Subject: Walking robot for next year's range

Hello all,

We want a motorized walking toy robot, 200 mm tall, for children from five years up. Our current robots either walk or can be posed, and buyers ask for both. We plan on 100,000 a year.

One button on the chest starts and stops it. Face and chest light up, and it plays sounds. It walks on tables and hard floors at 35 mm/s or more, and stays on its feet with both arms held straight out in front. By hand, the arms lift forward at least 130 degrees from hanging, the elbows bend at least 80, and the head turns at least 40 each way. All must hold their pose.

It runs on 3 V from ordinary household batteries and should walk 45 minutes on a set. With batteries it weighs no more than 220 g. It packs standing, arms down, in a carton 220 mm high, 130 wide and 100 deep inside, wherever the legs happened to stop.

Children will hold the legs while it runs, and that must not break it. The button takes a 50 N thumb press. Anything a child can grip takes a 70 N pull. It has to pass EN 71-1, EN 62115 and ASTM F963, so the batteries may be reached only with a tool, and the screw must stay with its cover.

Our ceiling is 5.50 euros ex works, batteries included. The maker is a toy moulder with a hand assembly line. Their toolroom can afford side cores in only a few moulds, and nobody on the line has time to adjust a mechanism.

Could you send us a design we can tool from?

Best regards,
Marta
Product buying

**Design reasoning**

## What the child and the carton ask

Three demands shape the toy: 220 g with batteries, 100 mm of carton depth at any point of the stride, and a child's hand on a running leg. The price allows one motor. The line allows no adjusting, so parts must set their own positions.

## Walking without balancing

| Way to walk | Result |
|---|---|
| True steps | The feet stand 27 mm either side of the middle, and I put the centre of mass near 98 mm up. Each step needs a lean of atan(27/98) = 15°, so more axes and motors |
| Driven wheels | Cheap, but the legs stand still |
| Legs that scissor on one-way wheels | Both feet stay down, and one motor does it. **Chosen** |

Each foot has two axles 42.8 mm apart with 10 mm wheels. The front axle carries tyres and a 20-tooth ratchet. The foot pushed back locks, and the other rolls ahead.

Two cranks of 3.2 mm throw, 23 mm above the hip axis, move slotted rockers, so the hips swing asin(3.2/23) = 8° each way. With 85 mm from hip to ankle, a stride is 2 × 85 × 3.2/23 = 23.7 mm. The 65.6 mm foot then needs 89 mm of carton. A 5 mm throw would need 103 mm.

## Where cells and motor fit

| Cells | Result |
|---|---|
| Two AA | About 23 g more than AAA: 238 g, over the limit |
| Two AAA in the back | 5.7 mm is free behind the motor's cradle; a cell needs 10.5 |
| One AAA in each leg | Fits, and keeps the weight low. **Chosen** |

The 130-size motor is 36.7 mm long over shaft and boss. Lying across, it does not fit the 32 mm waist. It stands upright above the gears, whose case is 14.6 mm wide, and a crown gear turns the drive. The rockers swing beside the case.

## From 9,000 rpm to one crank turn a second

Stages of 8:24, 8:24, 9:30 and 9:36 give 120:1. That makes 75 rpm, pulsed down to 60. All gears are module 0.5, and the three between motor and crankshaft run on 1.5 mm needle rollers, bought as pins.

| Axis | Needs | Has |
|---|---|---|
| Crank | 20 mN m at the tyres' grip limit: 2.1 N × 0.8 × 85 × 3.2/23 | 0.7 × 120 × 0.62 = 52 mN m |
| Shoulder | 8 mN m: 16 g at 50 mm | 50 to 100 mN m, estimated |
| Elbow | about 3 mN m | 10 to 20 mN m, estimated |
| Neck | no weight to hold | 50 to 100 mN m, estimated |

## When a hand holds the leg

A stalled motor would put about 200 mN m on the crank. So the last gear runs loose on the crankshaft, and a spring presses its twelve 45° face teeth into a hub. It is meant to slip at 55 mN m, either way round. The spring gives 4.4 to 5.2 N at a mean radius of 5.5 mm. With friction of 0.15 to 0.3 the slip lies between 33 and 53 mN m, so grease matters and it needs a test. Even the low end clears the 20 needed.

At the end of a stride the crank pin is at dead centre and the clutch cannot slip. There the rocker's rib meets a lug on the gearcase. A 25 N push at the ankle puts 25 × 85/15.4 = 138 N on that lug.

Sideways, the 3.5 mm hardened hip shaft is the limit. Taken alone, it sees 25 × 108.5/4.21 = 644 MPa with 25 N at the sole, which class 10.9 bears, but 1,800 MPa at 70 N. A thicker shaft thins the 6.6 mm square that carries the thigh. So as drawn the hip bears 25 N, not the 70 asked. The shaft must grow to 5 mm, which sees 70 × 108.5/12.3 = 617 MPa when the pull is at the sole, 108.5 mm below the hip; hardened to class 10.9, it yields near 900. The square, its room in the hip, the shaft's seats and the stop lug must be sized for the same 70 N, and the link, which passes 0.6 mm from the hip's boss, must move back in a deeper thigh.

## Keeping the trunk upright

With fixed ankles, an 8° swing lifts one axle 6 mm. With free ankles the trunk falls over. So the ankles pivot, and a link inside each leg, 8.5 mm behind its pivots, completes a parallelogram between trunk and foot. Four plays of 0.1 mm leave 0.4/8.5 rad = 2.7° of free pitch.

The short 8.5 mm arm also loads the link. With 20 N pressing the toe down, it is compressed with 20 × 36/8.5 = 85 N. An acetal channel of 4.2 × 3.6 mm would buckle at about 77 N, so the link is blanked from 2 mm steel strip, 3 mm wide. It buckles at π² × 210,000 × 2/85² = 574 N, and the pair weighs 8 g, 5 more than in acetal.

The 3 mm rod that carries the links bears less. With 30 N at the toe it takes 30 × 36/8.5 = 127 N. It then sees 127 × 11.6/2.65 = 556 MPa, and its seat in the gearcase 127 × 24.4/11/10.8 = 26 MPa. Steel of class 10.9 and moist PA6, which yields near 45, bear that, so I count on 30 N. A 70 N pull brings 70 × 36/8.5 = 296 N, and 1,300 MPa in the rod. The rod, the pins and their seats have to be worked out for that.

## Poses, and one button

Squeezed O-rings hold shoulders, elbows and neck, with moulded stops at −45° and 150°, 0° and 90°, and ±45°. The head closes round a post under an 11.2 mm flange. The post's weakest section is about 35 mm², so a 70 N pull straight up gives 2 MPa. A sideways pull at the dome also bends it, over 22 mm. Across its slot the section modulus is about 30 mm³, so taken alone it sees 70 × 22/30 = 51 MPa, and ABS yields near 40. The post must get thicker, with a larger ring and flange.

The shoulder journals are ABS, 8 mm outside and 4.6 inside. With 70 N sideways at the hand, one taken alone sees 70 × 74/44.8 = 116 MPa, and ABS yields near 40. Each needs a steel core and a seat to match, which aren't in the model yet.

The button meets its switch after 0.3 mm, and only the switch ends its stroke, so it clicks without adjustment. A hard press passes through the 3 mm stem (50/7.1 = 7 MPa), the switch and the board into a shelf of the gearcase.

## Pieces and how they are made

Shells split front to back, and legs inner to outer, so that the moulds open straight. The feet need side cores for their ankle holes. Walls are 1.5 mm, and colour comes from the plastic, which saves painting.

| Pieces | Material | Process |
|---|---|---|
| Head, trunk, limb shells, doors, feet, soles, collar, button, wheels, tyre hubs | ABS | injection moulded |
| Visor, lenses, dome | clear PC | injection moulded |
| Hands | PVC | injection moulded, one piece each |
| Tyres | TPE | injection moulded |
| Crown and third gears, clutch hub, cranks, ratchets | acetal | injection moulded |
| Second and output gears, gearcase, pawls | PA6 | injection moulded |
| Rockers | PA6-GF30 | injection moulded |
| Crankshaft, axles, link pins | C10C steel | cut and knurled |
| Hip shaft, link rod | 23MnB4 steel | cut, knurled, hardened |
| Links | DC01 steel | blanked from 2 mm strip, eyes drilled, as their 0.95 mm rims are too thin to pierce, zinc plated |
| Contacts | phosphor bronze | progressive die, nickel plated |
| Cell and clutch springs | spring steel | coiled |
| Board | FR4 | two layers, parts on the front |

Bought: motor, pinion, speaker, switches, LEDs, cells, O-rings, needle rollers, ankle and elbow pins, sleeving, twenty 2.2 × 6.5 tapping screws, and the M2 door screws with nuts and retaining washers.

## Wires through moving hips

The cell leads are 28 AWG. Each is pinched in silicone sleeves before and behind the hip, with slack between. The face lamp's leads pass through a slot in the neck post. The power switch only drives the gate of a MOSFET, which carries the 1.3 A of the motor's start.

## Building it without adjusting

Arms and feet are built first. The gearcase closes round motor and gears. Flats on the crankshaft set the cranks half a turn apart, and the floors of their bores set their depth. Rockers and legs go on while the drive lies free, and the leads are drawn through. Drive and arms are laid in the trunk front, the leads soldered, and five screws close the back. The head closes round its post. Cells and doors come last.

For service, the doors open with a screwdriver and the screw stays in the door. The trunk unscrews, but head and arms are cemented.

## Against the brief

- **Height 200 mm:** met, 199.8 upright.
- **Carton:** met, about 110 wide with arms down and 89 deep at full stride.
- **220 g:** estimated at 215 as drawn: pieces 191, cells 23, leads and board parts 1. The 5 mm hip shaft adds 3, which leaves 2 for a thicker link rod and neck post, shoulder cores and deeper thighs. That is too little to count on, so other pieces must get lighter; to be weighed.
- **35 mm/s:** 2 × (23.7 − 1.6) = 44 before joint play, perhaps 41 after; to be tested.
- **Arms out in front:** met standing. They move the balance about 8 mm forward, and the front axle is 22 mm ahead. Walking that way is to be tested.
- **Pose ranges:** met, 150°, 90° and 45°. Holding is to be tested.
- **3 V:** met, 2 × 1.5 V. **45 minutes:** needs 300 mAh at 0.4 A, and up to 190 more for sound; to be checked against the cells' discharge curves, then tested.
- **Button, lights, sound:** button, lamps and speaker are drawn; the board's layout and software are still to be made.
- **Held legs:** the clutch and stops are there for it; the lug's root under 138 N to be worked out, slip torque to be tested.
- **50 N on the button:** the stem holds, 7 MPa against about 40 for ABS; the switch needs its maker's rating for 50 N, and is to be tested.
- **70 N pull:** the neck post holds by calculation straight up, but not sideways; the cemented head, arms and dome and the pressed-on wheels are to be tested. **Missed at the neck, shoulders and legs:** the post must get thicker, the journals need steel cores, hips bear about 25 N at a foot, ankles 30 N on the toe.
- **Standards:** to be tested; the leg, shoulder and neck shortfalls must be settled first. Doors need a tool and keep their screws.
- **5.50 euros:** not costed; to be done for 100,000 a year before release. One brushed motor, bought gear pins and unpainted shells serve it.

Other trade-offs: the trunk rocks by up to 2.7°, and the soles clear the floor by 1.5 mm, so carpet is out.

The model that follows still has the weak hips, link rod, shoulders and neck. All four hold up its release: no mould should be cut until the legs, arms and head take their 70 N.

design.py (build123d, millimetres) builds the pieces and their assembly, and ends with product, the parts list, where each made piece names the folder of its shop programs. Its other words: bodies: what moves as one, the first standing still; joins: how the copies of a body hold; joints: a tree, each at 0 in the pose drawn; stops: copies that meet at the end of a range; loops: pins that close a linkage; couples: gears, screws, belts and cables; followers: pushed along until they touch; rolls: how it runs on the floor; cables: drawn only; order: each copy with the way it comes from, and how far; show: about six seconds of the product at work; along: threaded on before the wire is fixed; yearly: how many are made in a year; spec: the ratings, loads, sizes and flows of such a product; drives: what moves each axis; tools: tool points with their payload. Part 1 of 3:

FILE: design.py
import functools
import itertools
import math

from build123d import *


# ---------------------------------------------------------------- main sizes
# The shells of head, trunk and limbs are drawn where they stand on the upright robot, left side; it faces -y.
WALL = 1.5
DRAFT = 1.0
END_DRAFT = 2.0
LINE_WIDTH, LINE_DEPTH = 0.5, 0.35  # panel lines
HIP_Z, ANKLE_Z = 110, 25
CRANK_Z, THROW = 133, 3.2
LEG = HIP_Z - ANKLE_Z
FOOT_X = 27
SHOULDER_X, SHOULDER_Z, SHOULDER_TILT = 26.3, 160, 11
SHOULDER_RANGE, ELBOW_RANGE, NECK_RANGE = (-45, 150), (0, 90), (-45, 45)
ARMOUR_TILT = 17  # the armour leans forward on the upper arm
ELBOW_Z = 132
NECK_Y = -3
YOKE_Z, YOKE_SLOPE = 177.2, 36.5
LEG_SEAM, LEG_SPLAY = 30, -0.1  # the legs' parting plane: x at the floor, and its slope
TOE_OUT = -0.05

STRIDE = math.degrees(math.atan(THROW / (CRANK_Z - HIP_Z)))
SHOULDER_POSE = {"left": 3, "right": -2}
ELBOW_POSE = {"left": 64, "right": 79}
HIP_SWING = math.degrees(math.asin(THROW / (CRANK_Z - HIP_Z)))
SAG = LEG * (1 - math.cos(math.radians(STRIDE)))

# Fixings
RIB, RIB_DRAFT, PIN_DRAFT, LEAD_IN = 1.1, 0.7, 0.5, 0.3
SCREW_D, SCREW_L, PILOT_D, PILOT_DEPTH, CLEAR_D = 2.2, 6.5, 1.75, 5.8, 2.4  # 2.2 x 6.5 tapping screws
POST_D, SLEEVE_D, POCKET_D, SLEEVE_FLOOR = 2 * SCREW_D, 6.6, 4.6, 1.5
SPIGOT_D, SPIGOT_H = 3.6, 0.8
DOWEL_BOSS, DOWEL_D, DOWEL_L = 3.4, 1.6, 2
GLUE, NEST = 0.05, 0.15  # gap of a cemented seat, and round a bought part that is cemented by its face
TIGHT, KNURLED = 0.04, 0.02  # interference of a plain press fit, and of one on a knurl
SHOULDER_RING, ELBOW_RING, NECK_RING = (8, 1), (2.5, 1.5), (8, 1)  # O-rings, bore x cord, whose friction holds a pose
SQUEEZE = 0.2  # of their cord
PLAY, PIN_PLAY = 0.2, 0.15  # on the diameter of a moulded journal, and of a steel pin
CLOSE_PLAY = 0.1  # on the bearings of the gear train and of the legs' parallelograms
WIRE_D = 0.8  # AWG 28, good for 1.4 A
LEAD_SLEEVE_D, LEAD_SLEEVE_L, PINCH = 2, 4, 0.3  # silicone sleeves on the leads, and how much their forks pinch them

# Drive: 130 motor, 8:24 crown stage, then 8:24, 9:30 and 9:36, in all 120:1
MODULE, SHIFT, BACKLASH = 0.5, 0.3, 0.08
MOTOR_TEETH, CROWN_TEETH, SECOND_TEETH, THIRD_TEETH, OUTPUT_TEETH = 8, (24, 8), (24, 9), (30, 9), 36
MOTOR_Y, MOTOR_Z, CROWN_AXLE_Z = 10.7, 144.8, 132
MOTOR_D, MOTOR_FLATS, MOTOR_L, MOTOR_BOSS, MOTOR_SHAFT, MOTOR_TAB_X = 20.1, 15.1, 25, 6.1, 2, 6.6
MOTOR_SHAFT_L, MOTOR_CAP_BOSS, MOTOR_CAP_BOSS_H = 9.4, 10, 2.3  # FA-130 outline
CASE_IN, CASE_OUT, CASE_WALL = 6, 7.3, 1.15  # half widths, and the rim
GEAR_PIN_D, GEAR_PIN_L, GEAR_PIN_X = 1.5, 13.8, -6.6  # needle rollers: they stand fast on this floor of the right half, and end inside the left wall, clear of the rocker
CRANKSHAFT_D, CRANKSHAFT_L, CRANKSHAFT_FLAT = 3, 17, 0.4  # one flat at each end, on the same side, sets the cranks half a turn apart
CRANK_HUB_D, CRANK_HUB_X, CRANK_PIN_D = 5.4, 5.9, 3.5
ROCKER_X, ROCKER_W, ROCKER_ROOT = (9.5, 11.5), 9, 7
ROCKER_RIB_W, ROCKER_RIB_R, STOP_GAP = 3, (13.8, 17), 0.1  # between these radii the rocker's rib meets a lug of the gearcase, just past each end of the stride
HIP_SHAFT_D, HIP_SHAFT_L, HUB_D, HUB_END, SQUARE, SQUARE_END = 3.5, 38, 8.6, 14.2, 6.6, 26
LINK_Y, LINK_X, LINK_W, LINK_T, LINK_EYE = 8.5, 17.9, 3, 2, 5
ROD_D, ROD_L, ROD_LUG_D, LINK_PIN_L = 3, 39.8, 5, 9  # the rod ends flush with the links
ANKLE_PIN_D, ANKLE_PIN_L, ANKLE_HUB_D = 3, 36, 6


# ---------------------------------------------------------------- modelling helpers
FRONT, BACK = 1, -1  # sides of Plane.XZ
OUTER, INNER = 1, -1  # sides of Plane.YZ, on a left limb


def tan(degrees):
    return math.tan(math.radians(degrees))


def polar(radius, degrees, centre=(0, 0)):
    return centre[0] + radius * math.cos(math.radians(degrees)), centre[1] + radius * math.sin(math.radians(degrees))


def rotated(point, degrees, centre=(0, 0)):
    """A point turned about the origin, and then moved to centre."""
    return polar(point[1], degrees + 90, polar(point[0], degrees, centre))


def flipped(points):
    """The same corners on the other side of the centre line."""
    return [(-p[0], *p[1:]) for p in reversed(points)]


def both(points):
    """A symmetric line of corners from its half."""
    return flipped([p for p in points if p[0]]) + list(points)


def box(u0, u1, v0, v1, radius=0):
    return [(u0, v0, radius), (u1, v0, radius), (u1, v1, radius), (u0, v1, radius)]


def hexagon(flats, at=(0, 0)):
    return [polar(flats / math.sqrt(3), 60 * k, at) for k in range(6)]


def beside(points, by, closed):
    """Corners moved square to their edges, to the right of the way they run."""
    flat, moved = [Vector(*p[:2]) for p in points], []
    for k, here in enumerate(flat):
        ways = [(b - a).normalized() for a, b in ((flat[k - 1], here), (here, flat[(k + 1) % len(flat)]))]
        if not closed and k in (0, len(flat) - 1):
            ways = [ways[k == 0]] * 2
        mitre = (ways[0] + ways[1]) / (1 + ways[0].dot(ways[1]))
        moved.append((here.X + by * mitre.Y, here.Y - by * mitre.X, ways[0].cross(ways[1]).Z))
    return moved


def grown(outline, by):
    """An outline of corners (u, v, radius), larger all round."""
    turn = math.copysign(1, sum(a[0] * b[1] - a[1] * b[0] for a, b in zip(outline, [*outline[1:], outline[0]])))
    return [(u, v, max(p[2] + by * math.copysign(1, bend * turn), 0.1) if p[2:] and p[2] else 0) for p, (u, v, bend) in zip(outline, beside(outline, by * turn, True))]


def stroke(line, width):
    """The outline of a band along a line of corners."""
    return [p[:2] for p in beside(line, width / 2, False) + beside(line, -width / 2, False)[::-1]]


def slot(a, b, width):
    """The outline of a round-ended slot from a to b."""
    return [(*p, 0.45 * width) for p in stroke([a, b], width)]


def wire(outline, height=0):
    """A closed wire through corners (u, v, radius)."""
    at, runs = [Vector(p[0], p[1], height) for p in outline], []
    for k, p in enumerate(outline):
        if p[2:] and p[2]:
            a, b = (at[k - 1] - at[k]).normalized(), (at[(k + 1) % len(at)] - at[k]).normalized()
            half = math.radians(a.get_angle(b) / 2)
            runs.append([at[k] + a * (p[2] / math.tan(half)), at[k] + (a + b).normalized() * (p[2] / math.sin(half) - p[2]), at[k] + b * (p[2] / math.tan(half))])
        else:
            runs.append([at[k]])
    edges = []
    for run, after in zip(runs, runs[1:] + runs[:1]):
        if len(run) == 3:
            edges.append(Edge.make_three_point_arc(*run))
        edges.append(Edge.make_line(run[-1], after[0]))
    return Wire(edges)


def prism(plane, outline, start, end, draft=0.0):
    """An outline extruded along the plane's normal; with draft it narrows toward the end."""
    if not draft:
        return plane * Solid.extrude(Face(wire(outline, start)), (0, 0, end - start))
    return plane * Solid.make_loft([wire(outline, start), wire(grown(outline, -abs(end - start) * tan(draft)), end)], ruled=True)


def peg(plane, at, diameter, start, end, draft=0.0):
    """A round boss or hole along the plane's normal; with draft it narrows toward the end."""
    base = Plane(plane.from_local_coords((*at, start)), x_dir=plane.x_dir, z_dir=plane.z_dir * math.copysign(1, end - start))
    length = abs(end - start)
    return Solid.make_cone(diameter / 2, diameter / 2 - length * tan(draft), length, base) if draft else Solid.make_cylinder(diameter / 2, length, base)


def bore(plane, at, diameter, mouth, end, draft=0.0):
    """The cutter of a hole with a lead-in at its mouth."""
    radius, way = diameter / 2, math.copysign(1, end - mouth)
    return turned(plane, at, [(0, mouth - way * 0.2), (radius + LEAD_IN, mouth - way * 0.2), (radius + LEAD_IN, mouth), (radius, mouth + way * LEAD_IN), (radius - abs(end - mouth) * tan(draft), end), (0, end)])


def stud(plane, at, diameter, root, tip, draft=0.0):
    """A pin with a lead-in at its tip."""
    radius, way = diameter / 2, math.copysign(1, tip - root)
    return turned(plane, at, [(0, root), (radius + abs(tip - root) * tan(draft), root), (radius, tip - way * LEAD_IN), (radius - LEAD_IN, tip), (0, tip)])


def turned(plane, at, profile):
    """A profile of (radius, height) revolved about the plane's normal."""
    face = Face(Wire.make_polygon([(0, r, h) for r, h in profile]))
    return plane * Pos(*at) * Solid.revolve(face, 360, Axis.Z)


def spans(lengths, blends, closed):
    """Straights and blends along a line of corners, as lists of (corner, next corner, share of the way)."""
    count, ends, out = len(blends), [], []
    for k, length in enumerate(lengths):
        a, b = blends[k] / length, blends[(k + 1) % count] / length
        ends.append((a / (a + b),) * 2 if a + b > 0.8 else (a, 1 - b))
    for k, (a, b) in enumerate(ends):
        n = (k + 1) % count
        if b > a:
            out.append([(k, n, a), (k, n, b)])
        if blends[n] and (closed or n < count - 1):
            out.append([(k, n, b), (k, n, 1), (n, (n + 1) % count, ends[n][0])])
    return out


def levelled(ring):
    """A section's corners laid into their mean plane, so that it can close the body."""
    centre = sum(ring, Vector()) / len(ring)
    normal = sum(((a - centre).cross(b - centre) for a, b in zip(ring, ring[1:] + ring[:1])), Vector()).normalized()
    return [p - normal * (p - centre).dot(normal) if abs(normal.Z) > 0.7 else p - Vector(0, (p - centre).dot(normal) / normal.Y, 0) for p in ring], normal


def sunk(net, depth, closed):
    """A net of sections moved inward by depth, for the inside of a wall."""
    rows, columns = len(net), len(net[0])
    way = math.copysign(1, levelled(net[rows // 2])[1].dot(sum(net[-1], Vector()) - sum(net[0], Vector())))
    caps = {0: levelled(net[0])[1] * way, rows - 1: levelled(net[-1])[1] * -way}
    moved = [[] for _ in net]
    for i, j in itertools.product(range(rows), range(columns)):
        along = [(net[i + s][j] - net[i][j]) * s for s in (-1, 1) if 0 <= i + s < rows]
        across = [(net[i][(j + s) % columns] - net[i][j]) * s for s in (-1, 1) if closed or 0 <= j + s < columns]
        normals = [a.cross(b).normalized() * way for a in along for b in across] + ([caps[i]] * 2 if i in caps else [])
        normals = [(n.X, n.Y, n.Z * (closed or 0 < j < columns - 1)) for n in normals]
        shift = (0, 0, 0)
        for _ in range(12):
            lack = [(depth - sum(a * b for a, b in zip(n, shift))) / len(normals) for n in normals]
            shift = [s + sum(f * n[k] for f, n in zip(lack, normals)) for k, s in enumerate(shift)]
        moved[i].append(net[i][j] + Vector(*shift))
    return moved


def blend_loft(net, row_blends, corner_blends, depth=0.0, closed=False, place=lambda p: p):
    """A loft through sections of corners, straight from corner to corner, with every crease blended over its given length.
    Open sections begin and end on the parting plane. With depth: the same body, that far under the skin."""
    columns = len(net[0])
    steps = [sum((b - a).length for a, b in zip(*pair)) / columns for pair in zip(net, net[1:])]
    sides = [sum((ring[(j + 1) % columns] - ring[j]).length for ring in net) / len(net) for j in range(columns - (not closed))]
    net = [levelled(net[0])[0], *net[1:-1], levelled(net[-1])[0]]
    if depth:
        net = sunk(net, depth, closed)
        if not closed:
            past = min(p.Z for ring in net for p in ring[1:-1] + [Vector()]) - 0.4 - depth / 2
            net = [[Vector(p.X, p.Y, past) if j in (0, columns - 1) else p for j, p in enumerate(ring)] for ring in net]
        net = [levelled(net[0])[0], *net[1:-1], levelled(net[-1])[0]]
    net = [[place(p) for p in ring] for ring in net]
    along, across = (spans(lengths, [b * (b > depth) for b in blends], shut) for lengths, blends, shut in ((steps, row_blends, False), (sides, corner_blends, closed)))

    def point(row, column):
        (i, k, s), (j, n, t) = row, column
        return (net[i][j] * (1 - t) + net[i][n] * t) * (1 - s) + (net[k][j] * (1 - t) + net[k][n] * t) * s

    def curve(points):
        return Edge.make_line(*points) if len(points) == 2 else Edge.make_bezier(*points)

    faces = [Face.make_bezier_surface([[point(r, c) for c in strip] for r in band]) for band in along for strip in across]
    rim, chords = (across[0][0], across[-1][-1]), []
    for row in (along[0][0], along[-1][-1]):
        chords += [] if closed else [curve([point(row, c) for c in rim])]
        faces.append(Face(Wire([curve([point(row, c) for c in strip]) for strip in across] + chords[-1:])))
    if not closed:
        faces.append(Face(Wire([curve([point(r, c) for r in band]) for band in along for c in rim] + chords)))
    return Solid(Shell(faces))


class Skin:
    """The outer form of one half shell. A row is (height, blend, corner, ...), and a corner is (across, out from the parting) or
    (across, out, its own height). The parting lies at seam + lean x height along the plane's normal."""

    def __init__(self, plane, side, corner_blends, rows, symmetric=False, seam=0.0, lean=0.0):
        self.plane, self.side, self.seam, self.lean = plane, side, seam, lean
        self.corner_blends = corner_blends[:0:-1] + corner_blends if symmetric else corner_blends
        self.row_blends = [row[1] for row in rows]
        ends = {0: tan(END_DRAFT), len(rows) - 1: -tan(END_DRAFT)}
        self.net = [[Vector(c[0], c[2] if c[2:] else row[0] + ends.get(k, 0) * c[1], c[1]) for c in (both(row[2:]) if symmetric else row[2:])] for k, row in enumerate(rows)]

    def parting(self, height):
        return self.seam + self.lean * height

    @functools.cache
    def body(self, depth=0.0):
        """The half as a solid, or what lies more than depth under its surface."""
        origin, x, y, z = self.plane.origin, self.plane.x_dir, self.plane.y_dir, self.plane.z_dir
        return blend_loft(self.net, self.row_blends, self.corner_blends, depth, place=lambda p: origin + x * p.X + y * p.Y + z * (self.parting(p.Y) + self.side * p.Z))

    def out(self, at, height):
        """The place along the plane's normal that lies height beyond the parting."""
        return self.parting(at[1]) + self.side * height

    def punch(self, outline, start=-3.0, draft=0.0):
        """An outline carried along the pull, from start beyond the parting out through the skin; with draft it widens."""
        middle = (0, sum(p[1] for p in outline) / len(outline))
        return prism(self.plane, outline, self.out(middle, start), self.out(middle, start + 32), -draft)

    def engraving(self, outlines, depth=LINE_DEPTH):
        """The cutter that sinks these outlines into the skin."""
        return fused([self.punch(outline) for outline in outlines]).cut(self.body(depth))

    def within(self, *solids):
        """Bosses and ribs, ended inside the wall."""
        return common(fused(solids), self.body(WALL / 2))

    def post(self, at, diameter, start=0.0):
        return peg(self.plane, at, diameter, self.out(at, start), self.out(at, start + 30), -RIB_DRAFT)

    def rib(self, outline, start=0.0):
        return self.punch(outline, start, RIB_DRAFT)

    def hole(self, at, diameter, start, end):
        return peg(self.plane, at, diameter, self.out(at, start), self.out(at, end))


def fused(solids):
    return solids[0].fuse(*solids[1:]) if solids[1:] else solids[0]


def common(a, b):
    return Part((a & b).solids())


def pairs(outlines):
    """Each outline, and its twin on the other side of the centre line."""
    return [o for outline in outlines for o in (outline, flipped(outline))]


def line(*points):
    return stroke(points, LINE_WIDTH)


def mirrored(part):
    """The right-hand piece to a left-hand one."""
    with BuildPart() as other:
        add(part)
        mirror(about=Plane.YZ, mode=Mode.REPLACE)
    return other.part


# ---------------------------------------------------------------- outer forms
def shoulder_face(z, gap=0.0):
    """x of the slanted face on which the arm turns."""
    return SHOULDER_X + gap - (z - SHOULDER_Z) * tan(SHOULDER_TILT)


def yoke(x, out):
    """A corner on the flat slope that carries the collar."""
    return x, out, YOKE_Z - out * tan(YOKE_SLOPE)


def lamp_face(x, z):
    """A corner on the flat facet that carries a chest lens."""
    return x, 21.2 - 0.35 * (x - 5.5) + 0.3 * (z - 150.4), z


def shoulder_side(z, out):
    return (shoulder_face(z, -0.15), out, z), (shoulder_face(z), 0, z)


TRUNK_FRONT = Skin(Plane.XZ, FRONT, [2, 0.8, 0.6, 0.9, 1.4, 0], [
    (101.2, 0, (0, 9), (2, 8.8), (4.3, 7.6), (6.7, 5.2), (7.6, 2.8), (7.9, 0)),
    (103.6, 1.2, (0, 11.8), (2.3, 11.5), (5, 10), (7.8, 6.8), (8.9, 3.5), (9.2, 0)),
    (113, 6, (0, 14.6), (3.2, 14.2), (6, 12.2), (10.5, 8.3), (12.7, 4.2), (13, 0)),
    (121.4, 0.4, (0, 15, 118.4), (3.7, 14.6, 118.4), (6.6, 13, 118.4), (12.6, 8.8, 119.6), (16, 4.4), (16.3, 0)),
    (123, 0.4, (0, 14.9, 121), (3.8, 14.5, 121), (6.7, 13, 121), (14, 8.6, 122.2), (20.2, 3.2), (20.6, 0)),
    (127.6, 0.5, (0, 14.2, 123.4), (3.8, 13.8, 123.4), (6.5, 12.7, 123.6), (14.2, 8.5, 126), (20.6, 3), (21, 0)),
    (130.6, 0.4, (0, 13.3, 125), (3.8, 13, 125), (6.5, 12.2, 125.2), (12.4, 8.4, 128.4), (15.8, 3.5), (16.1, 0)),
    (135, 3, (0, 14.6), (5, 14.3), (10.4, 12), (13.8, 8.4), (15.9, 3.8), (16.2, 0)),
    (141, 3, (0, 16), (5.2, 15.6), (13.8, 12.2), (17.2, 9), (19.6, 4.4), (19.9, 0)),
    (150.4, 0.6, (0, 21.7), lamp_face(5.5, 150.4), lamp_face(24, 150.4), (27.6, 11.6), *shoulder_side(150.4, 5.5)),
    (159, 0.6, (0, 24, 157.3), lamp_face(7, 157.8), lamp_face(19.4, 159.2), (26, 9.8), *shoulder_side(159, 5)),
    (164, 0.6, yoke(0, 22.6), yoke(8.5, 21.6), yoke(18, 17.8), (25, 8.4), *shoulder_side(164, 4.4)),
    (173.4, 0.9, yoke(0, 5.6), yoke(8.5, 5.6), yoke(15.4, 5.6), (22.9, 5.2), *shoulder_side(173.4, 3)),
    (175.1, 0, (0, 3), (8.5, 3), (15, 3), (21.4, 2.8), (22.3, 1.7), (22.6, 0)),
], symmetric=True)
TRUNK_BACK = Skin(Plane.XZ, BACK, [0, 1.4, 1.2, 2, 1.4, 0], [
    (101.2, 0, (0, 9), (2.5, 8.8), (4.8, 8), (6.7, 5.2), (7.6, 2.8), (7.9, 0)),
    (103.6, 1.2, (0, 12), (3, 11.7), (5.5, 10), (7.8, 6.8), (8.9, 3.5), (9.2, 0)),
    (113, 6, (0, 17), (6.6, 16.6), (9.8, 13.4), (11.8, 9), (12.7, 4.2), (13, 0)),
    (121.4, 0.4, (0, 19.2, 119), (8, 18.8, 119), (10.8, 14.5, 119), (13.8, 9, 120), (16, 4.4), (16.3, 0)),
    (123, 0.4, (0, 20), (8.4, 19.6), (11.6, 14.6), (15.6, 9), (20.2, 3.2), (20.6, 0)),
    (127.6, 0.5, (0, 21), (8.6, 20.6), (11.6, 14.6), (15.8, 9), (20.6, 3), (21, 0)),
    (130.6, 0.4, (0, 21.4), (8.8, 21), (11.2, 14), (14.2, 8.6), (15.8, 3.5), (16.1, 0)),
    (135, 3, (0, 21.5), (8.8, 21.1), (11.2, 14), (14.2, 8.6), (15.9, 3.8), (16.2, 0)),
    (141, 2, (0, 21.8), (9.2, 21.4), (12.6, 14.2), (17, 9.4), (19.6, 4.4), (19.9, 0)),
    (150.4, 0.6, (0, 26.6, 145), (10.6, 26.4, 145), (16, 15.5, 147.6), (27.2, 11), *shoulder_side(150.4, 5.5)),
    (159, 0.8, (0, 26.6), (14.8, 26.4), (17, 15.5), (25.6, 11.6), *shoulder_side(159, 6)),
    (173.4, 0.9, (0, 26.6, 172), (11.6, 26.4, 172), (15.6, 15, 172.6), (22.4, 8.6, 173), *shoulder_side(173.4, 3)),
    (175.1, 0, (0, 21), (10, 20.8), (14.4, 13), (20.6, 6.5), (22.3, 1.7), (22.6, 0)),
], symmetric=True)

HEAD_Z, CROWN_Z = 176.6, 195.6
CHIN_SLOPE, BROW_SLOPE = 0.36, 0.26
FACE_ROWS = [
    (178.6, 2, (0, 11.4), (3.1, 10.2), (5.4, 7.4), (7.2, 3.4), (7.6, 0)),
    (183, 2, (0, 12.1), (3.5, 10.4), (6.7, 7.2), (9.1, 3.2), (9.5, 0)),
    (187.8, 0.3, (0, 12.3, 185.6), (3.5, 10.6, 186.6), (6.7, 7.6, 187.6), (9.3, 3.2), (9.7, 0)),
    (188.8, 0.3, (0, 13.1, 186.4), (3.7, 11.4, 187.4), (7, 8.3, 188.4), (9.5, 3.4), (9.9, 0)),
    (CROWN_Z, 0, *((x, out, CROWN_Z - BROW_SLOPE * out) for x, out in ((0, 12.2), (3.6, 10.8), (6.7, 7.8), (9.1, 3.4), (9.6, 0)))),
]
JAW = [(0, 10.5), (2.8, 9.5), (4.3, 7), (5.7, 3.2), (6.5, 0)]
HEAD_FRONT = Skin(Plane.XZ, FRONT, [1, 2, 2, 2, 0], [(HEAD_Z, 0, *((x, out, HEAD_Z - CHIN_SLOPE * out) for x, out in JAW)), *FACE_ROWS], symmetric=True, seam=-NECK_Y)
HEAD_FRONT_ROOM = Skin(Plane.XZ, FRONT, [1, 2, 2, 2, 0], [(HEAD_Z, 0, (0, 11), (3, 9.9), (5, 7.2), (6.5, 3.3), (6.8, 0)), (180, *FACE_ROWS[0][1:]), *FACE_ROWS[1:]], symmetric=True, seam=-NECK_Y)
HEAD_BACK = Skin(Plane.XZ, BACK, [0, 2, 2, 2, 0], [
    (HEAD_Z, 0, (0, 6.5), (2.6, 6.3), (4.8, 4.9), (6.2, 2.4), (6.5, 0)),
    (178.6, 2, (0, 7.4), (3, 7.2), (5.6, 5.6), (7.3, 2.7), (7.6, 0)),
    (183, 2, (0, 10.6), (4, 10.3), (7.4, 8), (9.2, 4), (9.5, 0)),
    (188, 3, (0, 12.6), (4.4, 12.2), (7.8, 9.6), (9.6, 5), (9.9, 0)),
    (CROWN_Z, 0, (0, 11.6), (4.2, 11.1), (7.4, 8.6), (9.3, 4.4), (9.6, 0)),
], symmetric=True, seam=-NECK_Y)
EAR = {side: Skin(Plane.XZ, side, [0, 0, 0.5, 0], [
    (181.8, 0, (4.6, 0), (4.8, low), (8, low - 0.5), (8.6, 0)),
    (185.4, 0.5, (4.6, 0), (4.8, deep, sill), (12, edge, sill), (12.8, 0)),
    (192.8, 0, (4.6, 0), (4.8, deep - 1.2), (11.7, edge - 0.8), (12.4, 0)),
], seam=-NECK_Y) for side, low, deep, edge, sill in ((FRONT, 3.4, 6.6, 3, 185.6), (BACK, 5, 11, 10.4, 187))}

ARM_GAP = 0.3


def armour(side, deep, rise):
    """deep: how much fuller this half is; rise: how fast its lower edge climbs from the seam."""
    def inner(z, *depths):
        return [(shoulder_face(z, ARM_GAP + step), out + deep * bool(out), z) for step, out in zip((0, 0.3, 1.9), (0, *depths))]
    hem = [(29.5, 0), (30, 6.4 + 2.2 * deep), (31.5, 7.2 + 2.3 * deep), (43.6, 6.2 + 2.4 * deep), (46.4, 3.4), (47, 0)]
    return Skin(Plane.XZ, side, [0, 0.8, 0.8, 1, 4, 0], [
        (142, 0, *((x, out, 142 + 0.33 * (47 - x) + rise * out) for x, out in hem)),
        (147, 0.7, *inner(151.2 + deep, 9, 10.2), (46 - deep, 10.4 + deep / 2, 147.4 + 1.4 * deep), (50.6, 4.6, 147 + deep), (51.5, 0)),
        (155, 5, *inner(156, 9.2, 10.8), (43.4, 10.9 + deep / 2), (49.8, 4.9), (50.8, 0)),
        (163.6, 5, *inner(163.6, 9, 10.9), (37.3, 10.9 + deep / 2), (45.4, 5.2), (46.9, 0)),
        (171.8, 4, *inner(171.8, 8.3, 9.6), (29.5, 9.5 + deep), (38.5, 5.2 + deep / 2), (40.5, 0)),
        (176.4, 0, *inner(176.4, 4, 5), (27.6, 5 + deep), (30, 3 + deep), (31, 0)),
    ])


ARMOUR = {FRONT: armour(FRONT, 0, 0.1), BACK: armour(BACK, 2, 0.34)}
CREST = {side: Skin(Plane.XZ, side, [0, 0.6, 0.8, 0], [
    (163, 0, (35, 0), (35.3, deep + 0.3), (43.4, deep), (44.4, 0)),
    (172.6, 1, (26, 0), (26.6, deep + 0.6), (41.4, deep), (42.4, 0)),
    (179.2, 0, (29.4, 0), (30, deep - 0.6), (32.6, deep - 0.6), (33.6, 0)),
]) for side, deep in ((FRONT, 4.6), (BACK, 5.6))}

LUG_X, LUG_R = (33.4, 43.6), 5.2  # the upper arm's end, on which the elbow turns


def arm_row(z, blend, inside, outside, out):
    return z, blend, (inside, 0), (inside + 0.15, out - 1.6), (inside + 1.7, out), (outside - 1.7, out), (outside - 0.15, out - 1.6), (outside, 0)


UPPER_ARM = {side: Skin(Plane.XZ, side, [0, 0.6, 0.6, 0.6, 0.6, 0], [
    arm_row(127.4, 0, *LUG_X, 2.2), arm_row(130, 2, *LUG_X, LUG_R), arm_row(142.6, 0.6, *LUG_X, LUG_R),
    arm_row(147, 1, 31.2, 43.4, deep), arm_row(153, 1, 30.6, 42, deep), arm_row(165.5, 0, 28.3, 36.6, LUG_R),
]) for side, deep in ((FRONT, 7.4), (BACK, LUG_R))}
FOREARM = {side: Skin(Plane.XZ, side, [0, 2.5, 1, 1.2, 4, 0], [
    (86, 0, (36, 0), (36.4, 4), (38, 7.4), (47, 8.4 + slim / 2), (52.8, 5.5 + slim / 2), (53.6, 0)),
    (96, 4, (34, 0), (34.4, 6), (36.2, 9.8 + slim / 3), (45, 10.4 + slim / 3), (53.4, 6.4 + slim / 2), (54.8, 0)),
    (103, 3, (33, 0), (33.4, 6.6), (35.4, 10.2), (43, 10.4), (52.2, 6.4), (54, 0)),
    (109.4, 2, (33, 0), (33.4, 6.6 - slim / 2), (35.4, 10 - slim / 2), (43, 10.2 - slim / 2), (49.6, 5.6 - slim / 2), (51, 0)),
    (117.5, 5, (30.6, 0), (31, 7.4 - slim / 2), (34, 11.4 - slim), (43.6, 11.4 - slim), (51, 6 - slim / 2), (52.4, 0)),
    (126, 2.5, (30.2, 0), (30.6, 7 - slim / 2), (33.8, 12 - slim), (44.4, 12 - slim), (50.4, 6 - slim / 2), (51.6, 0)),
    (132.6, 3, (30.4, 0), (30.7, 4.4), (32.8, 7.4 + slim / 2), (44.8, 7.4 + slim / 2), (47.8, 4), (48.6, 0)),
    (135.8, 0, (31, 0), (31.2, 2 + 0.8 * slim), (32.6, 2.8 + 2 * slim), (44.8, 2.8 + 2 * slim), (46.2, 2 + 0.7 * slim), (46.6, 0)),
]) for side, slim in ((FRONT, 0), (BACK, 3))}

# z, blend, y of the front seam, y of the back seam
LEG_RIM = [(16, 0, -17, 15.6), (33, 4, -16.4, 15.2), (44, 4, -15, 14.2), (62, 1, -13.8, 14), (67, 1.2, -12.2, 13.4), (72, 0.6, -12.2, 13), (78, 1.2, -12.2, 12.8),
           (86, 3, -12.2, 12.8), (93, 1.5, -11.6, 13), (98.8, 0.5, -11.4, 13.2), (100, 0.5, -11.4, 13.2), (112, 6, -10.6, 13.6), (118.4, 3, -7.8, 10.8), (120.8, 0, -4.2, 5)]
# for each of those: width of the front face, height of the flank, and how far the side pod stands on it
LEG_OUTER = [(9, 18.8, 0.4), (8, 16.2, 0.4), (7.2, 14.4, 1.6), (6.2, 13, 4.2), (5.4, 12.2, 4.6), (5, 11.2, 3.4), (4.6, 9.6, 0.8),
             (4.5, 10, 0.6), (4.4, 10.6, 0.8), (4.2, 10.4, 0.8), (4.2, 10.4, 0.8), (4, 10.2, 0.8), (3.4, 8, 0.5), (2, 4.4, 0.3)]
LEG_INNER = [(9, 20.8, 0.4), (8, 17.2, 0.4), (7.4, 16, 1), (6.6, 14.8, 4), (5.8, 14.6, 4), (5.2, 13.6, 2.8), (4.8, 13.4, 4.6),
             (4.6, 13, 4.6), (4.5, 12.6, 2.2), (4.4, 12.4, 1.4), (4.2, 10.4, 0.6), (3, 4.9, 0.4), (1.2, 2, 0.2), (0.5, 0.8, 0.1)]


def leg_half(side, sizes):
    rows = []
    for (z, blend, front, back), (face, flank, pod) in zip(LEG_RIM, sizes):
        a, b = max(0.62 * front, -7), min(0.55 * back, 6.6)
        rows.append((z, blend, (front, 0), (front + 0.6, face), (a, flank), (0.62 * a, flank + pod), (0.68 * b, flank + pod), (b, flank), (back - 0.7, face * 1.1), (back, 0)))
    return Skin(Plane.YZ, side, [0, 1.2, 0.6, 0.8, 0.8, 0.6, 2.4, 0], rows, seam=LEG_SEAM, lean=LEG_SPLAY)


LEG_HALF = {OUTER: leg_half(OUTER, LEG_OUTER), INNER: leg_half(INNER, LEG_INNER)}

KNEE_PAD = {side: Skin(Plane.YZ, side, [0, 0.5, 0.5, 0, 0], [
    (64.2, 0, (-13, 0), (-12.7, 3.4), (-11.4, 4.4), (-8.4, 4.6), (-8, 0)),
    (74, 1, (-13.6, 0), (-13.1, 4.2), (-9.2, 9.4), (-6.4, 9.7), (-6, 0)),
    (88, 1, (-13.7, 0), (-13.2, 4.2), (-9, 9.2), (-6.4, 9.5), (-6, 0)),
    (93.6, 0, (-12.9, 0), (-12.5, 4), (-10.6, 6.2), (-7.6, 6.4), (-7.2, 0)),
], seam=LEG_SEAM, lean=LEG_SPLAY) for side in (OUTER, INNER)}

SOLE_Z, FOOT_SEAM_Z = 1.5, 9.4
FOOT_PLAN = [(8.4, -36), (20, -25), (23.4, -2), (20.6, 20), (10, 29.6)]
FOOT_ROWS = [
    (FOOT_SEAM_Z, 0, *FOOT_PLAN),
    (13, 3, (8.2, -35.2), (19.4, -24.4), (22.8, -2), (20, 19.6), (9.7, 29)),
    (22, 4, (6.8, -26.6), (13.4, -18), (17.2, -1), (14.6, 14.6), (7.6, 21)),
    (29, 2, (5.4, -15.6), (8.4, -11), (12.8, 0), (11.8, 9.6), (6.4, 13.6)),
    (32.4, 0, (4.4, -9.6), (6.6, -7), (10, 0), (9.4, 7.4), (5, 10.6)),
]
SOLE_ROWS = [
    (SOLE_Z, 0, (7.8, -33), (17.2, -23.2), (20.4, -2), (18, 18.2), (8.8, 27.4)),
    (4, 1.8, (8.2, -35.2), (19.3, -24.6), (22.7, -2), (20, 19.6), (9.7, 29.1)),
    (FOOT_SEAM_Z, 0, *FOOT_PLAN),
]


@functools.cache
def foot_body(upper, depth=0.0):
    """The left foot's upper or its sole, about the floor under the ankle; what lies under the skin runs on past their seam."""
    rows = list(FOOT_ROWS if upper else SOLE_ROWS)
    if depth:
        rows[0 if upper else -1] = (FOOT_SEAM_Z + (depth + 0.5) * (-1 if upper else 1), 0, *FOOT_PLAN)
    net = [[Vector(x + TOE_OUT * y, y, row[0]) for x, y in list(row[2:]) + flipped(row[2:])] for row in rows]
    blends = [2, 7, 12, 8, 8]
    return blend_loft(net, [row[1] for row in rows], blends + blends[::-1], depth, closed=True)


# ---------------------------------------------------------------- screw bosses and dowels
def sleeves(skin, spots):
    """Bosses that screws pass through; a spot is (across, height, where the post meets it)."""
    return [skin.post(at, SLEEVE_D, seat - SPIGOT_H) for *at, seat in spots]


def sleeve_bores(skin, spots):
    return [tool for *at, seat in spots for tool in (
        skin.post(at, POCKET_D, seat + SLEEVE_FLOOR), skin.hole(at, CLEAR_D, seat - 1, seat + 2), peg(skin.plane, at, SPIGOT_D + 0.1, skin.out(at, seat), skin.out(at, min(seat - 2, -1)), -RIB_DRAFT))]


def posts(skin, spots):
    """The bosses that those screws go into, on the other half."""
    return [skin.post(at, POST_D, max(SPIGOT_H - seat, 0)) for *at, seat in spots]


def spigots(skin, spots):
    return [stud(skin.plane, at, SPIGOT_D - 0.05, skin.out(at, max(SPIGOT_H - seat, 0) + 0.5), skin.out(at, -seat), RIB_DRAFT) for *at, seat in spots]


def pilots(skin, spots):
    return [bore(skin.plane, at, PILOT_D, skin.out(at, -seat), skin.out(at, PILOT_DEPTH - seat), RIB_DRAFT) for *at, seat in spots]


def dowels(skin, spots):
    """Bosses with pins on a back half, and with sockets on a front half."""
    bosses = skin.within(*(skin.post(at, DOWEL_BOSS) for at in spots))
    if skin.side == BACK:
        return fused([bosses, *(stud(skin.plane, at, DOWEL_D, skin.out(at, 0.5), skin.out(at, -DOWEL_L)) for at in spots)])
    return bosses.cut(*(bore(skin.plane, at, DOWEL_D + GLUE, skin.out(at, 0), skin.out(at, DOWEL_L + 0.4)) for at in spots))


def ring_groove(plane, at, ring, middle, by=0.0):
    """The groove that squeezes a friction ring onto its journal."""
    journal, cord = ring
    return peg(plane, at, journal + 2 * cord * (1 - SQUEEZE) + by, middle - 0.65 * cord - by / 2, middle + 0.65 * cord + by / 2)


def lead_fork(at, along, root, floor):
    """Two prongs along x that pinch a lead's sleeve on floor; the lead crosses them at this angle to y."""
    way = math.copysign(1, floor - root)
    rib, notch = (stroke([polar(-half, along, at), polar(half, along, at)], width) for half, width in ((0.7, LEAD_SLEEVE_D + 2), (3, LEAD_SLEEVE_D - PINCH)))
    return prism(Plane.YZ, rib, floor + way * (LEAD_SLEEVE_D + 0.1), root, -RIB_DRAFT).cut(prism(Plane.YZ, notch, floor, floor + way * 4, -RIB_DRAFT))


# ---------------------------------------------------------------- head
NECK_BASE_D, NECK_FLANGE_D, NECK_SLOT = 10.8, 11.2, 3  # the head stands on the base's shoulder, under the flange
NECK_BORE = NECK_RING[0] + 2 * NECK_RING[1] * (1 - SQUEEZE)
NECK_SLOT_Y, NECK_SLEEVE_D, NECK_SLEEVE_Z = NECK_Y - 1.2, 3.2, 172.6  # the slot pinches a sleeve round both eye leads
NECK_FLANGE_Z, NECK_RING_Z = (178.9, 180.4), 177.7
DOME_SPIGOT_D = 11
HEAD_DOWELS = [(-5.6, 190.4), (5.6, 190.4)]
VISOR = both([(0, 178.8), (3.1, 179.8), (5.9, 183.1), (6.2, 187.1)]) + [(0, 185.2)]
VISOR_FLANGE = both([(0, 178.75), (3.4, 179.4), (6.9, 183), (6.9, 188.2)])
VISOR_FACE = [(0, 11.7), (3.5, 9.95), (6.7, 6.7), (7.6, 5.4)]
VISOR_STEP, VISOR_T = 1.5, 3
EYE_Z, EYE_SOCKET = 183.2, 4.7
LED_D = 3
FIN = [(9, 192), (10.4, 195.6), (12.4, 198.4), (15.6, 198.4), (17.4, 191.4), (15.6, 187.4), (12, 190.4)]
FIN_T = 4.2
HEAD_PLANE = Plane.XZ.offset(-NECK_Y)


def behind_visor(depth):
    """All that lies more than depth behind the visor's face."""
    return prism(Plane.XY, [(x, NECK_Y - out + depth) for x, out in both(VISOR_FACE)] + [(7.6, NECK_Y + 2), (-7.6, NECK_Y + 2)], 165, 200)


def head_openings(by=0.0):
    """Room for the neck's base, journal and flange, and for the dome's spigot."""
    steps = [(NECK_BASE_D + PLAY, 170, HEAD_Z + by / 2), (NECK_BORE, 170, 180), (NECK_FLANGE_D + 2 * PLAY, NECK_FLANGE_Z[0] - 0.1 - by / 2, NECK_FLANGE_Z[1] + 0.2 + by / 2), (DOME_SPIGOT_D + 2 * GLUE, 192.4, 200)]
    return [peg(Plane.XY, (0, NECK_Y), diameter + by, low, high) for diameter, low, high in steps]


def neck_seat(skin):
    # the floor is raised to lengthen the bore in which the friction ring runs
    return skin.within(prism(HEAD_PLANE, box(-8, 8, HEAD_Z + 1, NECK_FLANGE_Z[0] - 0.1), 0, skin.side * 14, RIB_DRAFT))


def ears(side, depth=0.0):
    return [EAR[side].body(depth), EAR[side].body(depth).mirror(Plane.YZ)]


def visor_seat(by=0.0):
    return common(HEAD_FRONT.punch(grown(VISOR_FLANGE, 0.1 + by), 2), behind_visor(VISOR_STEP - by))


def make_head_front():
    skin = HEAD_FRONT
    mouth = pairs([[(1.1, 171), (2.4, 171), (3.1, 179.3), (1.1, 178.5)]]) + [line((-1.3, z), (1.3, z)) for z in (174.2, 175.7, 177.2)]
    cheeks = pairs([slot((5.4, 180.2), (4.5, 175.8), 0.8)])
    vent = EAR[FRONT].engraving([[(9.2, z), (11.4, z + 0.3), (11.3, z + 1.3), (9.3, z + 1.1)] for z in (186, 187.5, 189, 190.5)], 0.45)
    with BuildPart() as head:
        add(skin.body())
        add(skin.engraving(mouth + cheeks).cut(prism(Plane.XY, grown([(x, NECK_Y - out) for x, out in both(JAW)] + [(0, 5)], -0.55), 170, 178)), mode=Mode.SUBTRACT)
        add(ears(FRONT))
        add([vent, vent.mirror(Plane.YZ)], mode=Mode.SUBTRACT)
        add(HEAD_FRONT_ROOM.body(WALL), mode=Mode.SUBTRACT)
        add([dowels(skin, HEAD_DOWELS), neck_seat(skin)])
        add([skin.punch(VISOR, 3), visor_seat()], mode=Mode.SUBTRACT)
        add(head_openings(), mode=Mode.SUBTRACT)
    return head.part


def make_head_back():
    skin = HEAD_BACK
    with BuildPart() as head:
        add([skin.body(), *ears(BACK)])
        add(prism(HEAD_PLANE, FIN, 0, -FIN_T, 6))
        add([prism(HEAD_PLANE, slot((12.6, z), (15, z), 0.9), 1, -0.4) for z in (197, 195.2)], mode=Mode.SUBTRACT)
        add(skin.body(WALL), mode=Mode.SUBTRACT)
        add([prism(HEAD_PLANE, o, 1, -6.5, DRAFT) for o in pairs([box(6.4, 10.6, 187.2, 188.7)])], mode=Mode.SUBTRACT)  # cores out the ears
        add([dowels(skin, HEAD_DOWELS), neck_seat(skin)])
        add(head_openings(), mode=Mode.SUBTRACT)
    return head.part


def make_visor():
    with BuildPart() as visor:
        add(common(HEAD_FRONT.punch(grown(VISOR, -GLUE), 0), behind_visor(0)))
        add(common(HEAD_FRONT.punch(VISOR_FLANGE, 0), behind_visor(VISOR_STEP)))  # flange
        add(behind_visor(VISOR_T), mode=Mode.SUBTRACT)
        add(peg(HEAD_PLANE, (0, EYE_Z), LED_D + 2, EYE_SOCKET, 9.4, -DRAFT))  # lamp socket
        add(bore(HEAD_PLANE, (0, EYE_Z), LED_D + GLUE, EYE_SOCKET, 9.2), mode=Mode.SUBTRACT)
    return visor.part


DOME_PLAN = [(2.6, -11.8), (8, -6.4), (9.5, 1), (8, 8), (3, 11.2)]


def dome_body(depth=0.0):
    def ring(size, height, tip):
        return [Vector(x * size, NECK_Y + y * size, height + tip * min(y * size, 0)) for x, y in DOME_PLAN + flipped(DOME_PLAN)]
    return blend_loft([ring(1.03, 188, 0), ring(1, CROWN_Z + 0.5, BROW_SLOPE), ring(0.64, 198.9, 0.22), ring(0.2, 199.8, 0)], [0, 1, 4, 0], [5] * 10, depth, closed=True)


def under_crown(lift=0.0):
    """All that lies under the head's top, which falls both ways from the seam."""
    ridge = [(NECK_Y - 40, CROWN_Z - 40 * BROW_SLOPE), (NECK_Y, CROWN_Z), (NECK_Y + 40, CROWN_Z - 40 * tan(END_DRAFT))]
    return prism(Plane.YZ, [(y, z + lift) for y, z in ridge] + [(NECK_Y + 40, 160), (NECK_Y - 40, 160)], -40, 40)


def make_dome():
    with BuildPart() as dome:
        add(dome_body())
        add([dome_body(1.3), under_crown(0.02)], mode=Mode.SUBTRACT)
        spigot = turned(Plane.XY, (0, NECK_Y), [(DOME_SPIGOT_D / 2 - 1, 193.4), (DOME_SPIGOT_D / 2, 193.4), (DOME_SPIGOT_D / 2, 200), (DOME_SPIGOT_D / 2 - 1.1, 200)])
        add(common(spigot, dome_body(0.6)))
    return dome.part


# ---------------------------------------------------------------- trunk
TRUNK_SCREWS = [(-19, 149, SPIGOT_H), (19, 149, SPIGOT_H), (-18, 169.4, SPIGOT_H), (18, 169.4, SPIGOT_H), (0, 104.4, SPIGOT_H)]
STUB_D, STUB_FLANGE_D, STUB_FLANGE_T, STUB_SEAT, STUB_RING = SHOULDER_RING[0], 11, 2.4, 3, -2.45
STOP_R = (5.7, 7.3)  # the band in which the shoulder's stop lug runs
LENS = [(5.9, 152.3), (21.9, 151.2), (18.5, 157.9), (7.9, 156.6)]
LENS_TAB = [(3.6, 154), (9, 154), (9, 156), (3.6, 156)]
LENS_SUNK, LENS_STEP, LENS_T = 0.15, 1.75, 3
LENS_LINES = (9.4, 13.2)
LAMP_PLANE = Plane((5.5, -lamp_face(5.5, 150.4)[1], 150.4), x_dir=(1, 0.35, 0), z_dir=(0.35, -1, -0.3))
BUTTON_RIM = [(1.6, 135.6), (4.6, 138), (7.7, 142.6), (9.1, 148.4), (4.2, 151.3)]
BUTTON_BACK, BUTTON_LEAN, BUTTON_EAR = -14.9, 0.2, 1.1  # its back plane leans with the chest

BUTTON_PLAY, TACT_TRAVEL = 0.3, 0.25  # before it meets the switch, and from there to the click
BUTTON_EARS = [*pairs([[(7.4, 145.8), (10, 145.8), (10.5, 148.2), (7.8, 148.2)]]), box(-2, 2, 150.6, 152.5), box(-1.2, 1.2, 134.4, 136.2)]  # it tips about the far one
BUTTON_STEM_D = 3  # the switch itself ends the button's stroke
BOARD_W, BOARD_H, BOARD_T, BOARD_CORNER, BOARD_Y, BOARD_Z = 30, 20, 1.6, 1.5, -9, 155.6
BOARD_TONGUE = (16.8, 140.8)  # width and lower edge of the part that carries the start switch, and lies on the gearcase
BOARD_SCREWS = [(-9, 163), (9, 163)]
LAMP_X, LAMP_Z, TACT_Z, TACT_H = 12.4, 154.6, 144.8, 5
SPEAKER_D, SPEAKER_Y, SPEAKER_Z = 23, 24.2, 158.6
SWITCH_X, SWITCH_Y, SWITCH_Z, SWITCH_SIZE = -19.6, 11, 159.2, (8.6, 4.4, 4.5)
YOKE_PLANE = Plane((0, -22.6, yoke(0, 22.6)[2]), x_dir=(1, 0, 0), z_dir=(0, -tan(YOKE_SLOPE), 1))
COLLAR_H = 2.7
COLLAR_PIPS = [(-8.4, 7.4), (8.4, 7.4)]


def shoulder_plane(side=1):
    return Plane((side * SHOULDER_X, 0, SHOULDER_Z), x_dir=(0, side, 0), z_dir=(side, 0, tan(SHOULDER_TILT)))


def trunk_openings(side, by=0.0):
    """Half-round seats for the shoulder stubs and the hip hubs; behind the hubs, the way for the link rod and the cells' leads."""
    tools = [tool for s in (1, -1) for tool in (peg(shoulder_plane(s), (0, 0), STUB_D + PLAY + by, -5, 2), ring_groove(shoulder_plane(s), (0, 0), SHOULDER_RING, STUB_RING, by),
                                                peg(Plane.YZ, (0, HIP_Z), HUB_D + 0.5 + by, s * 7.6, s * 18))]
    if side == FRONT:
        swept = [(1, HIP_Z), (-ROCKER_ROOT / 2 - 0.3, HIP_Z), (-ROCKER_ROOT / 2 - 0.3 - 7 * tan(STRIDE), HIP_Z + 7), (1, HIP_Z + 7)]
        tools += [prism(Plane.YZ, swept, s * (ROCKER_X[0] - 0.3), s * (ROCKER_X[1] + 0.3)) for s in (1, -1)]  # relief for the rockers
    else:
        tools += [prism(Plane.XZ, grown(o, by / 2), 1, -LINK_Y - ROD_D / 2 - 0.4 - by / 2, RIB_DRAFT) for o in pairs([box(CASE_OUT - 0.3, 18, HIP_Z - ROD_D / 2 - 0.5, HIP_Z + 5.4)])]
    return tools


def trunk_ribs(skin):
    # pads for the shoulder seats, and guides beside the rockers
    low, high = SHOULDER_Z - 6.6, SHOULDER_Z + 5.6
    seat = [(shoulder_face(z, gap), z) for z, gap in ((low, -STUB_SEAT), (low, -0.9), (high, -0.9), (high, -STUB_SEAT))]
    return [skin.rib(o) for o in pairs([seat, box(ROCKER_X[1] + 0.35, ROCKER_X[1] + 0.35 + RIB, 123.5, 127)])]


def shoulder_stops():
    # two ribs beside each shoulder seat, between which the arm's lug swings
    plane, depth = Plane(shoulder_plane().origin, x_dir=shoulder_plane().z_dir, z_dir=(0, 1, 0)), (-STUB_SEAT - STUB_FLANGE_T - 0.2, -1)
    near, far = (polar(r, -90 - SHOULDER_RANGE[0]) for r in STOP_R)
    swept = prism(shoulder_plane(), [(0, 0), polar(12, -90 - SHOULDER_RANGE[0]), (0, -12)], -6, 1)
    left = [prism(plane, box(*depth, -STOP_R[1], -STOP_R[0]), 0, 20, -RIB_DRAFT), prism(plane, box(*depth, -near[1], 1.1 - far[1]), 3, 20, -RIB_DRAFT).cut(swept)]
    return left + [rib.mirror(Plane.YZ) for rib in left]


def behind_lens(depth):
    return prism(LAMP_PLANE, box(-30, 30, -20, 20), -depth * -LAMP_PLANE.z_dir.Y, -12)


def lens_seats():
    left = [TRUNK_FRONT.punch(LENS, 12), common(TRUNK_FRONT.punch(grown(LENS_TAB, 0.15), 12), behind_lens(LENS_STEP))]
    return left + [tool.mirror(Plane.YZ) for tool in left]


def behind_button(height):
    """All that lies behind the button's back plane, moved forward by height."""
    return prism(Plane.YZ, [(-(BUTTON_BACK + BUTTON_LEAN * z + height), z) for z in (120, 170)] + [(0, 170), (0, 120)], -20, 20)


def collar_pips(by=0.0):
    return [peg(YOKE_PLANE, at, 4.4 + by, -0.3, 0.9 + by / 2, 55) for at in COLLAR_PIPS]


def neck_post():
    """Base, journal with the friction ring's groove, and flange; behind the seam it overhangs the back shell. Its shoulders are coned, for draft."""
    (root, cord), (low, high) = NECK_RING, NECK_FLANGE_Z
    journal, groove = NECK_BORE - PLAY, 0.65 * cord
    steps = [(0, 169.6), (NECK_BASE_D, HEAD_Z), (journal, NECK_RING_Z - groove), (root, NECK_RING_Z + groove), (journal, low), (NECK_FLANGE_D, high), (0, high)]
    profile = []
    for (below, z), (above, _) in zip(steps, steps[1:]):
        fall = abs(below - above) / 2 * tan(2 * END_DRAFT)
        profile += [(below / 2, z - fall * (below > above)), (above / 2, z + fall * (above > below))]
    return turned(Plane.XY, (0, NECK_Y), profile).cut(prism(Plane.XZ, box(-7, 7, 168, 175.25), 0, -5))


def neck_way():
    return prism(Plane.XZ, box(-NECK_SLOT / 2, NECK_SLOT / 2, 169, 182), -3, -NECK_SLOT_Y, RIB_DRAFT)


def make_trunk_front():
    skin = TRUNK_FRONT
    lines = [line((-11.6, 138.6), (-8.8, 139.3), (-8.5, 135.9), (0, 132.6), (8.5, 135.9), (8.8, 139.3), (11.6, 138.6)),
             line((-17, 134.2), (-8.6, 131.6), (-6.2, 131.3), (-5.7, 127.2), (0, 125.9), (5.7, 127.2), (6.2, 131.3), (8.6, 131.6), (17, 134.2)),
             *pairs([line((10.2, 146.5), (17.4, 146.7)), line((9, 142.6), (14.2, 142.8))])]
    with BuildPart() as shell:
        add(skin.body())
        add(skin.engraving(lines), mode=Mode.SUBTRACT)
        add([neck_post(), *collar_pips()])
        add(skin.body(WALL), mode=Mode.SUBTRACT)
        # bosses and ribs
        case_ribs = [skin.rib(box(-9, 9, 132.4, 133.5), 7.4), skin.rib(box(-0.55, 0.55, 105, 107.4))]
        gussets = [skin.rib(o) for o in pairs([box(NECK_SLOT / 2 - 0.3, NECK_SLOT / 2 + RIB, 169.8, 174.2)])]  # under the neck
        guide = skin.rib(grown(both(BUTTON_RIM), 1.4), 10).fuse(*(skin.rib(grown(o, 0.1), 10) for o in BUTTON_EARS)).cut(behind_button(BUTTON_EAR))
        add(skin.within(*posts(skin, TRUNK_SCREWS), *(skin.post(at, POST_D, BOARD_T - BOARD_Y) for at in BOARD_SCREWS), *trunk_ribs(skin), *case_ribs, *gussets, guide))
        add(spigots(skin, TRUNK_SCREWS))
        add(pilots(skin, TRUNK_SCREWS + [(*at, BOARD_Y - BOARD_T) for at in BOARD_SCREWS]), mode=Mode.SUBTRACT)
        add([skin.punch(grown(both(BUTTON_RIM), PLAY + 0.1), 11, -RIB_DRAFT), *(common(skin.punch(grown(o, 0.3), 9), behind_button(BUTTON_EAR)) for o in BUTTON_EARS)], mode=Mode.SUBTRACT)
        add([*lens_seats(), neck_way(), case_room(), *trunk_openings(FRONT)], mode=Mode.SUBTRACT)
    return shell.part


def switch_pocket():
    long, wide, _ = SWITCH_SIZE
    return box(SWITCH_X - wide / 2, SWITCH_X + wide / 2, SWITCH_Z - long / 2, SWITCH_Z + long / 2)


def switch_recess():
    return box(SWITCH_X - 1.9, SWITCH_X + 1.9, SWITCH_Z - 3.6, SWITCH_Z + 3.6, 0.8)


def rod_lug_seat():
    half = ROD_LUG_D / 2 + 0.15
    return prism(Plane.YZ, [(-1, HIP_Z - half), (LINK_Y + half, HIP_Z - half, half), (LINK_Y + half, HIP_Z + half + 1), (-1, HIP_Z + half + 1)], -CASE_OUT - 0.15, CASE_OUT + 0.15)


def make_trunk_back():
    skin = TRUNK_BACK
    with BuildPart() as shell:
        add(skin.body())
        add([skin.punch(line((-17, 134.2), (17, 134.2)), -1, RIB_DRAFT).cut(skin.body(LINE_DEPTH)), skin.engraving([line((-6, 124), (0, 121.6), (6, 124))])], mode=Mode.SUBTRACT)
        for ridge, tail in zip(pairs([[(10, 174), (10.6, 178.2), (13, 178.6), (14.2, 174)]]), pairs([[(10.6, 173.8), (10.9, 176.6), (12.6, 176.8), (13.4, 173.8)]])):
            add(Plane.XZ * Solid.make_loft([wire(ridge, 0), wire(tail, -15)], ruled=True))
        add(skin.body(WALL), mode=Mode.SUBTRACT)
        case_ribs = [skin.rib(box(-9, 9, 137, 138.1), 14), skin.rib(box(-0.55, 0.55, 170.2, 174.4), MOTOR_Y + MOTOR_CAP_BOSS / 2 + 0.4)]
        speaker_ring = turned(Plane.XZ, (0, SPEAKER_Z), [(SPEAKER_D / 2 - 1.6, -SPEAKER_Y), (SPEAKER_D / 2 + NEST, -SPEAKER_Y), (SPEAKER_D / 2 + NEST, 1.4 - SPEAKER_Y),
                                                         (SPEAKER_D / 2 + 1.8, 1.4 - SPEAKER_Y), (SPEAKER_D / 2 + 1.9, -27), (SPEAKER_D / 2 - 1.6, -27)])
        add(skin.within(*sleeves(skin, TRUNK_SCREWS), *trunk_ribs(skin), *shoulder_stops(), *case_ribs, speaker_ring, skin.rib(grown(switch_pocket(), RIB + NEST), SWITCH_Y - 2.6)))
        add(sleeve_bores(skin, TRUNK_SCREWS), mode=Mode.SUBTRACT)
        add([prism(Plane.XZ, grown(switch_pocket(), NEST), -SWITCH_Y, -6, -RIB_DRAFT), skin.punch(box(SWITCH_X - 1.25, SWITCH_X + 1.25, SWITCH_Z - 2.5, SWITCH_Z + 2.5), 8),
             skin.punch(switch_recess(), SWITCH_Y + 1.1, DRAFT)], mode=Mode.SUBTRACT)
        add([skin.punch(slot((-half, SPEAKER_Z + z), (half, SPEAKER_Z + z), 1.5), 22) for z, half in ((-6, 6), (-3, 8), (0, 8.6), (3, 8), (6, 6))], mode=Mode.SUBTRACT)  # sound slots
        add([case_room(), *trunk_openings(BACK)], mode=Mode.SUBTRACT)
        add(rod_lug_seat(), mode=Mode.SUBTRACT)
    return shell.part


def make_collar():
    outer = [(0, 0.3), (12.2, 4, 1), (14.7, 12.9, 1), (13.6, 25.3)]
    throat, brim = (half + flipped(half) for half in ([(9.4, 27), (9.4, 19.4, 5), (4, 14.4, 6)], [(10.6, 27), (10.6, 13.4, 5), (4.4, 7.4, 6)]))  # it is dished toward the neck
    with BuildPart() as collar:
        add(prism(Plane.XY, outer + flipped(outer[1:]), 0, COLLAR_H, 22))
        add(Solid.make_loft([wire(grown(throat, -0.1), -1), wire(throat, 1), wire(brim, COLLAR_H + 0.1)], ruled=True), mode=Mode.SUBTRACT)
        add(peg(Plane.XY, (0, 0), 4.4, 1, 4, -20), mode=Mode.SUBTRACT)
        add([prism(Plane.XY, o, 1.3, 4) for o in pairs([slot((x + 0.4, 1), (x - 0.6, 0.3 * x + 3), 1) for x in (8.4, 10.6)])], mode=Mode.SUBTRACT)
        add([YOKE_PLANE.location.inverse() * pip for pip in collar_pips(0.2)], mode=Mode.SUBTRACT)
    return collar.part


def lens_hollow(by=0.0):
    return common(TRUNK_FRONT.punch(grown(LENS, by - 1.25), 8), behind_lens(LENS_STEP - by))


@functools.cache
def make_lens_left():
    with BuildPart() as lens:
        add(common(TRUNK_FRONT.punch(grown(LENS, -GLUE), 8), behind_lens(LENS_SUNK)))
        add(common(TRUNK_FRONT.punch(LENS_TAB, 8), behind_lens(LENS_STEP)))
        add([behind_lens(LENS_T), lens_hollow()], mode=Mode.SUBTRACT)
        add([TRUNK_FRONT.punch(line((x, 158.4), (x + 3.4, 150.8)), 8).cut(behind_lens(LENS_SUNK + 0.2)) for x in LENS_LINES], mode=Mode.SUBTRACT)
    return lens.part


def make_lens_right():
    return mirrored(make_lens_left())


def button_row(rim, blend, ridge, top, edge):
    x, z = rim
    back = BUTTON_BACK + BUTTON_LEAN * z
    return z, blend, (0, top + 0.2 - back), (ridge, top - back), (x - 0.08, edge - back), (x, 0)


BUTTON = Skin(Plane.XZ, FRONT, [0, 0.3, 0.3, 0], [
    button_row(BUTTON_RIM[0], 0, 0.6, 15.3, 15.1), button_row(BUTTON_RIM[1], 0, 1, 17.4, 15.8), button_row(BUTTON_RIM[2], 0, 2.2, 20.2, 17),
    button_row((8.2, 144.8), 0, 3, 21.4, 17.8), button_row(BUTTON_RIM[3], 0, 3.4, 22, 19.6), button_row(BUTTON_RIM[4], 0, 3.5, 22.4, 22.1),
], symmetric=True, seam=BUTTON_BACK, lean=BUTTON_LEAN)


def button_hollow(by=0.0):
    # it is cored out round the switch
    return common(BUTTON.punch(grown(both([(3.4, 140.6), (4.8, 143.4), (4.8, 149.4)]), by)), behind_button(2.4 + by))
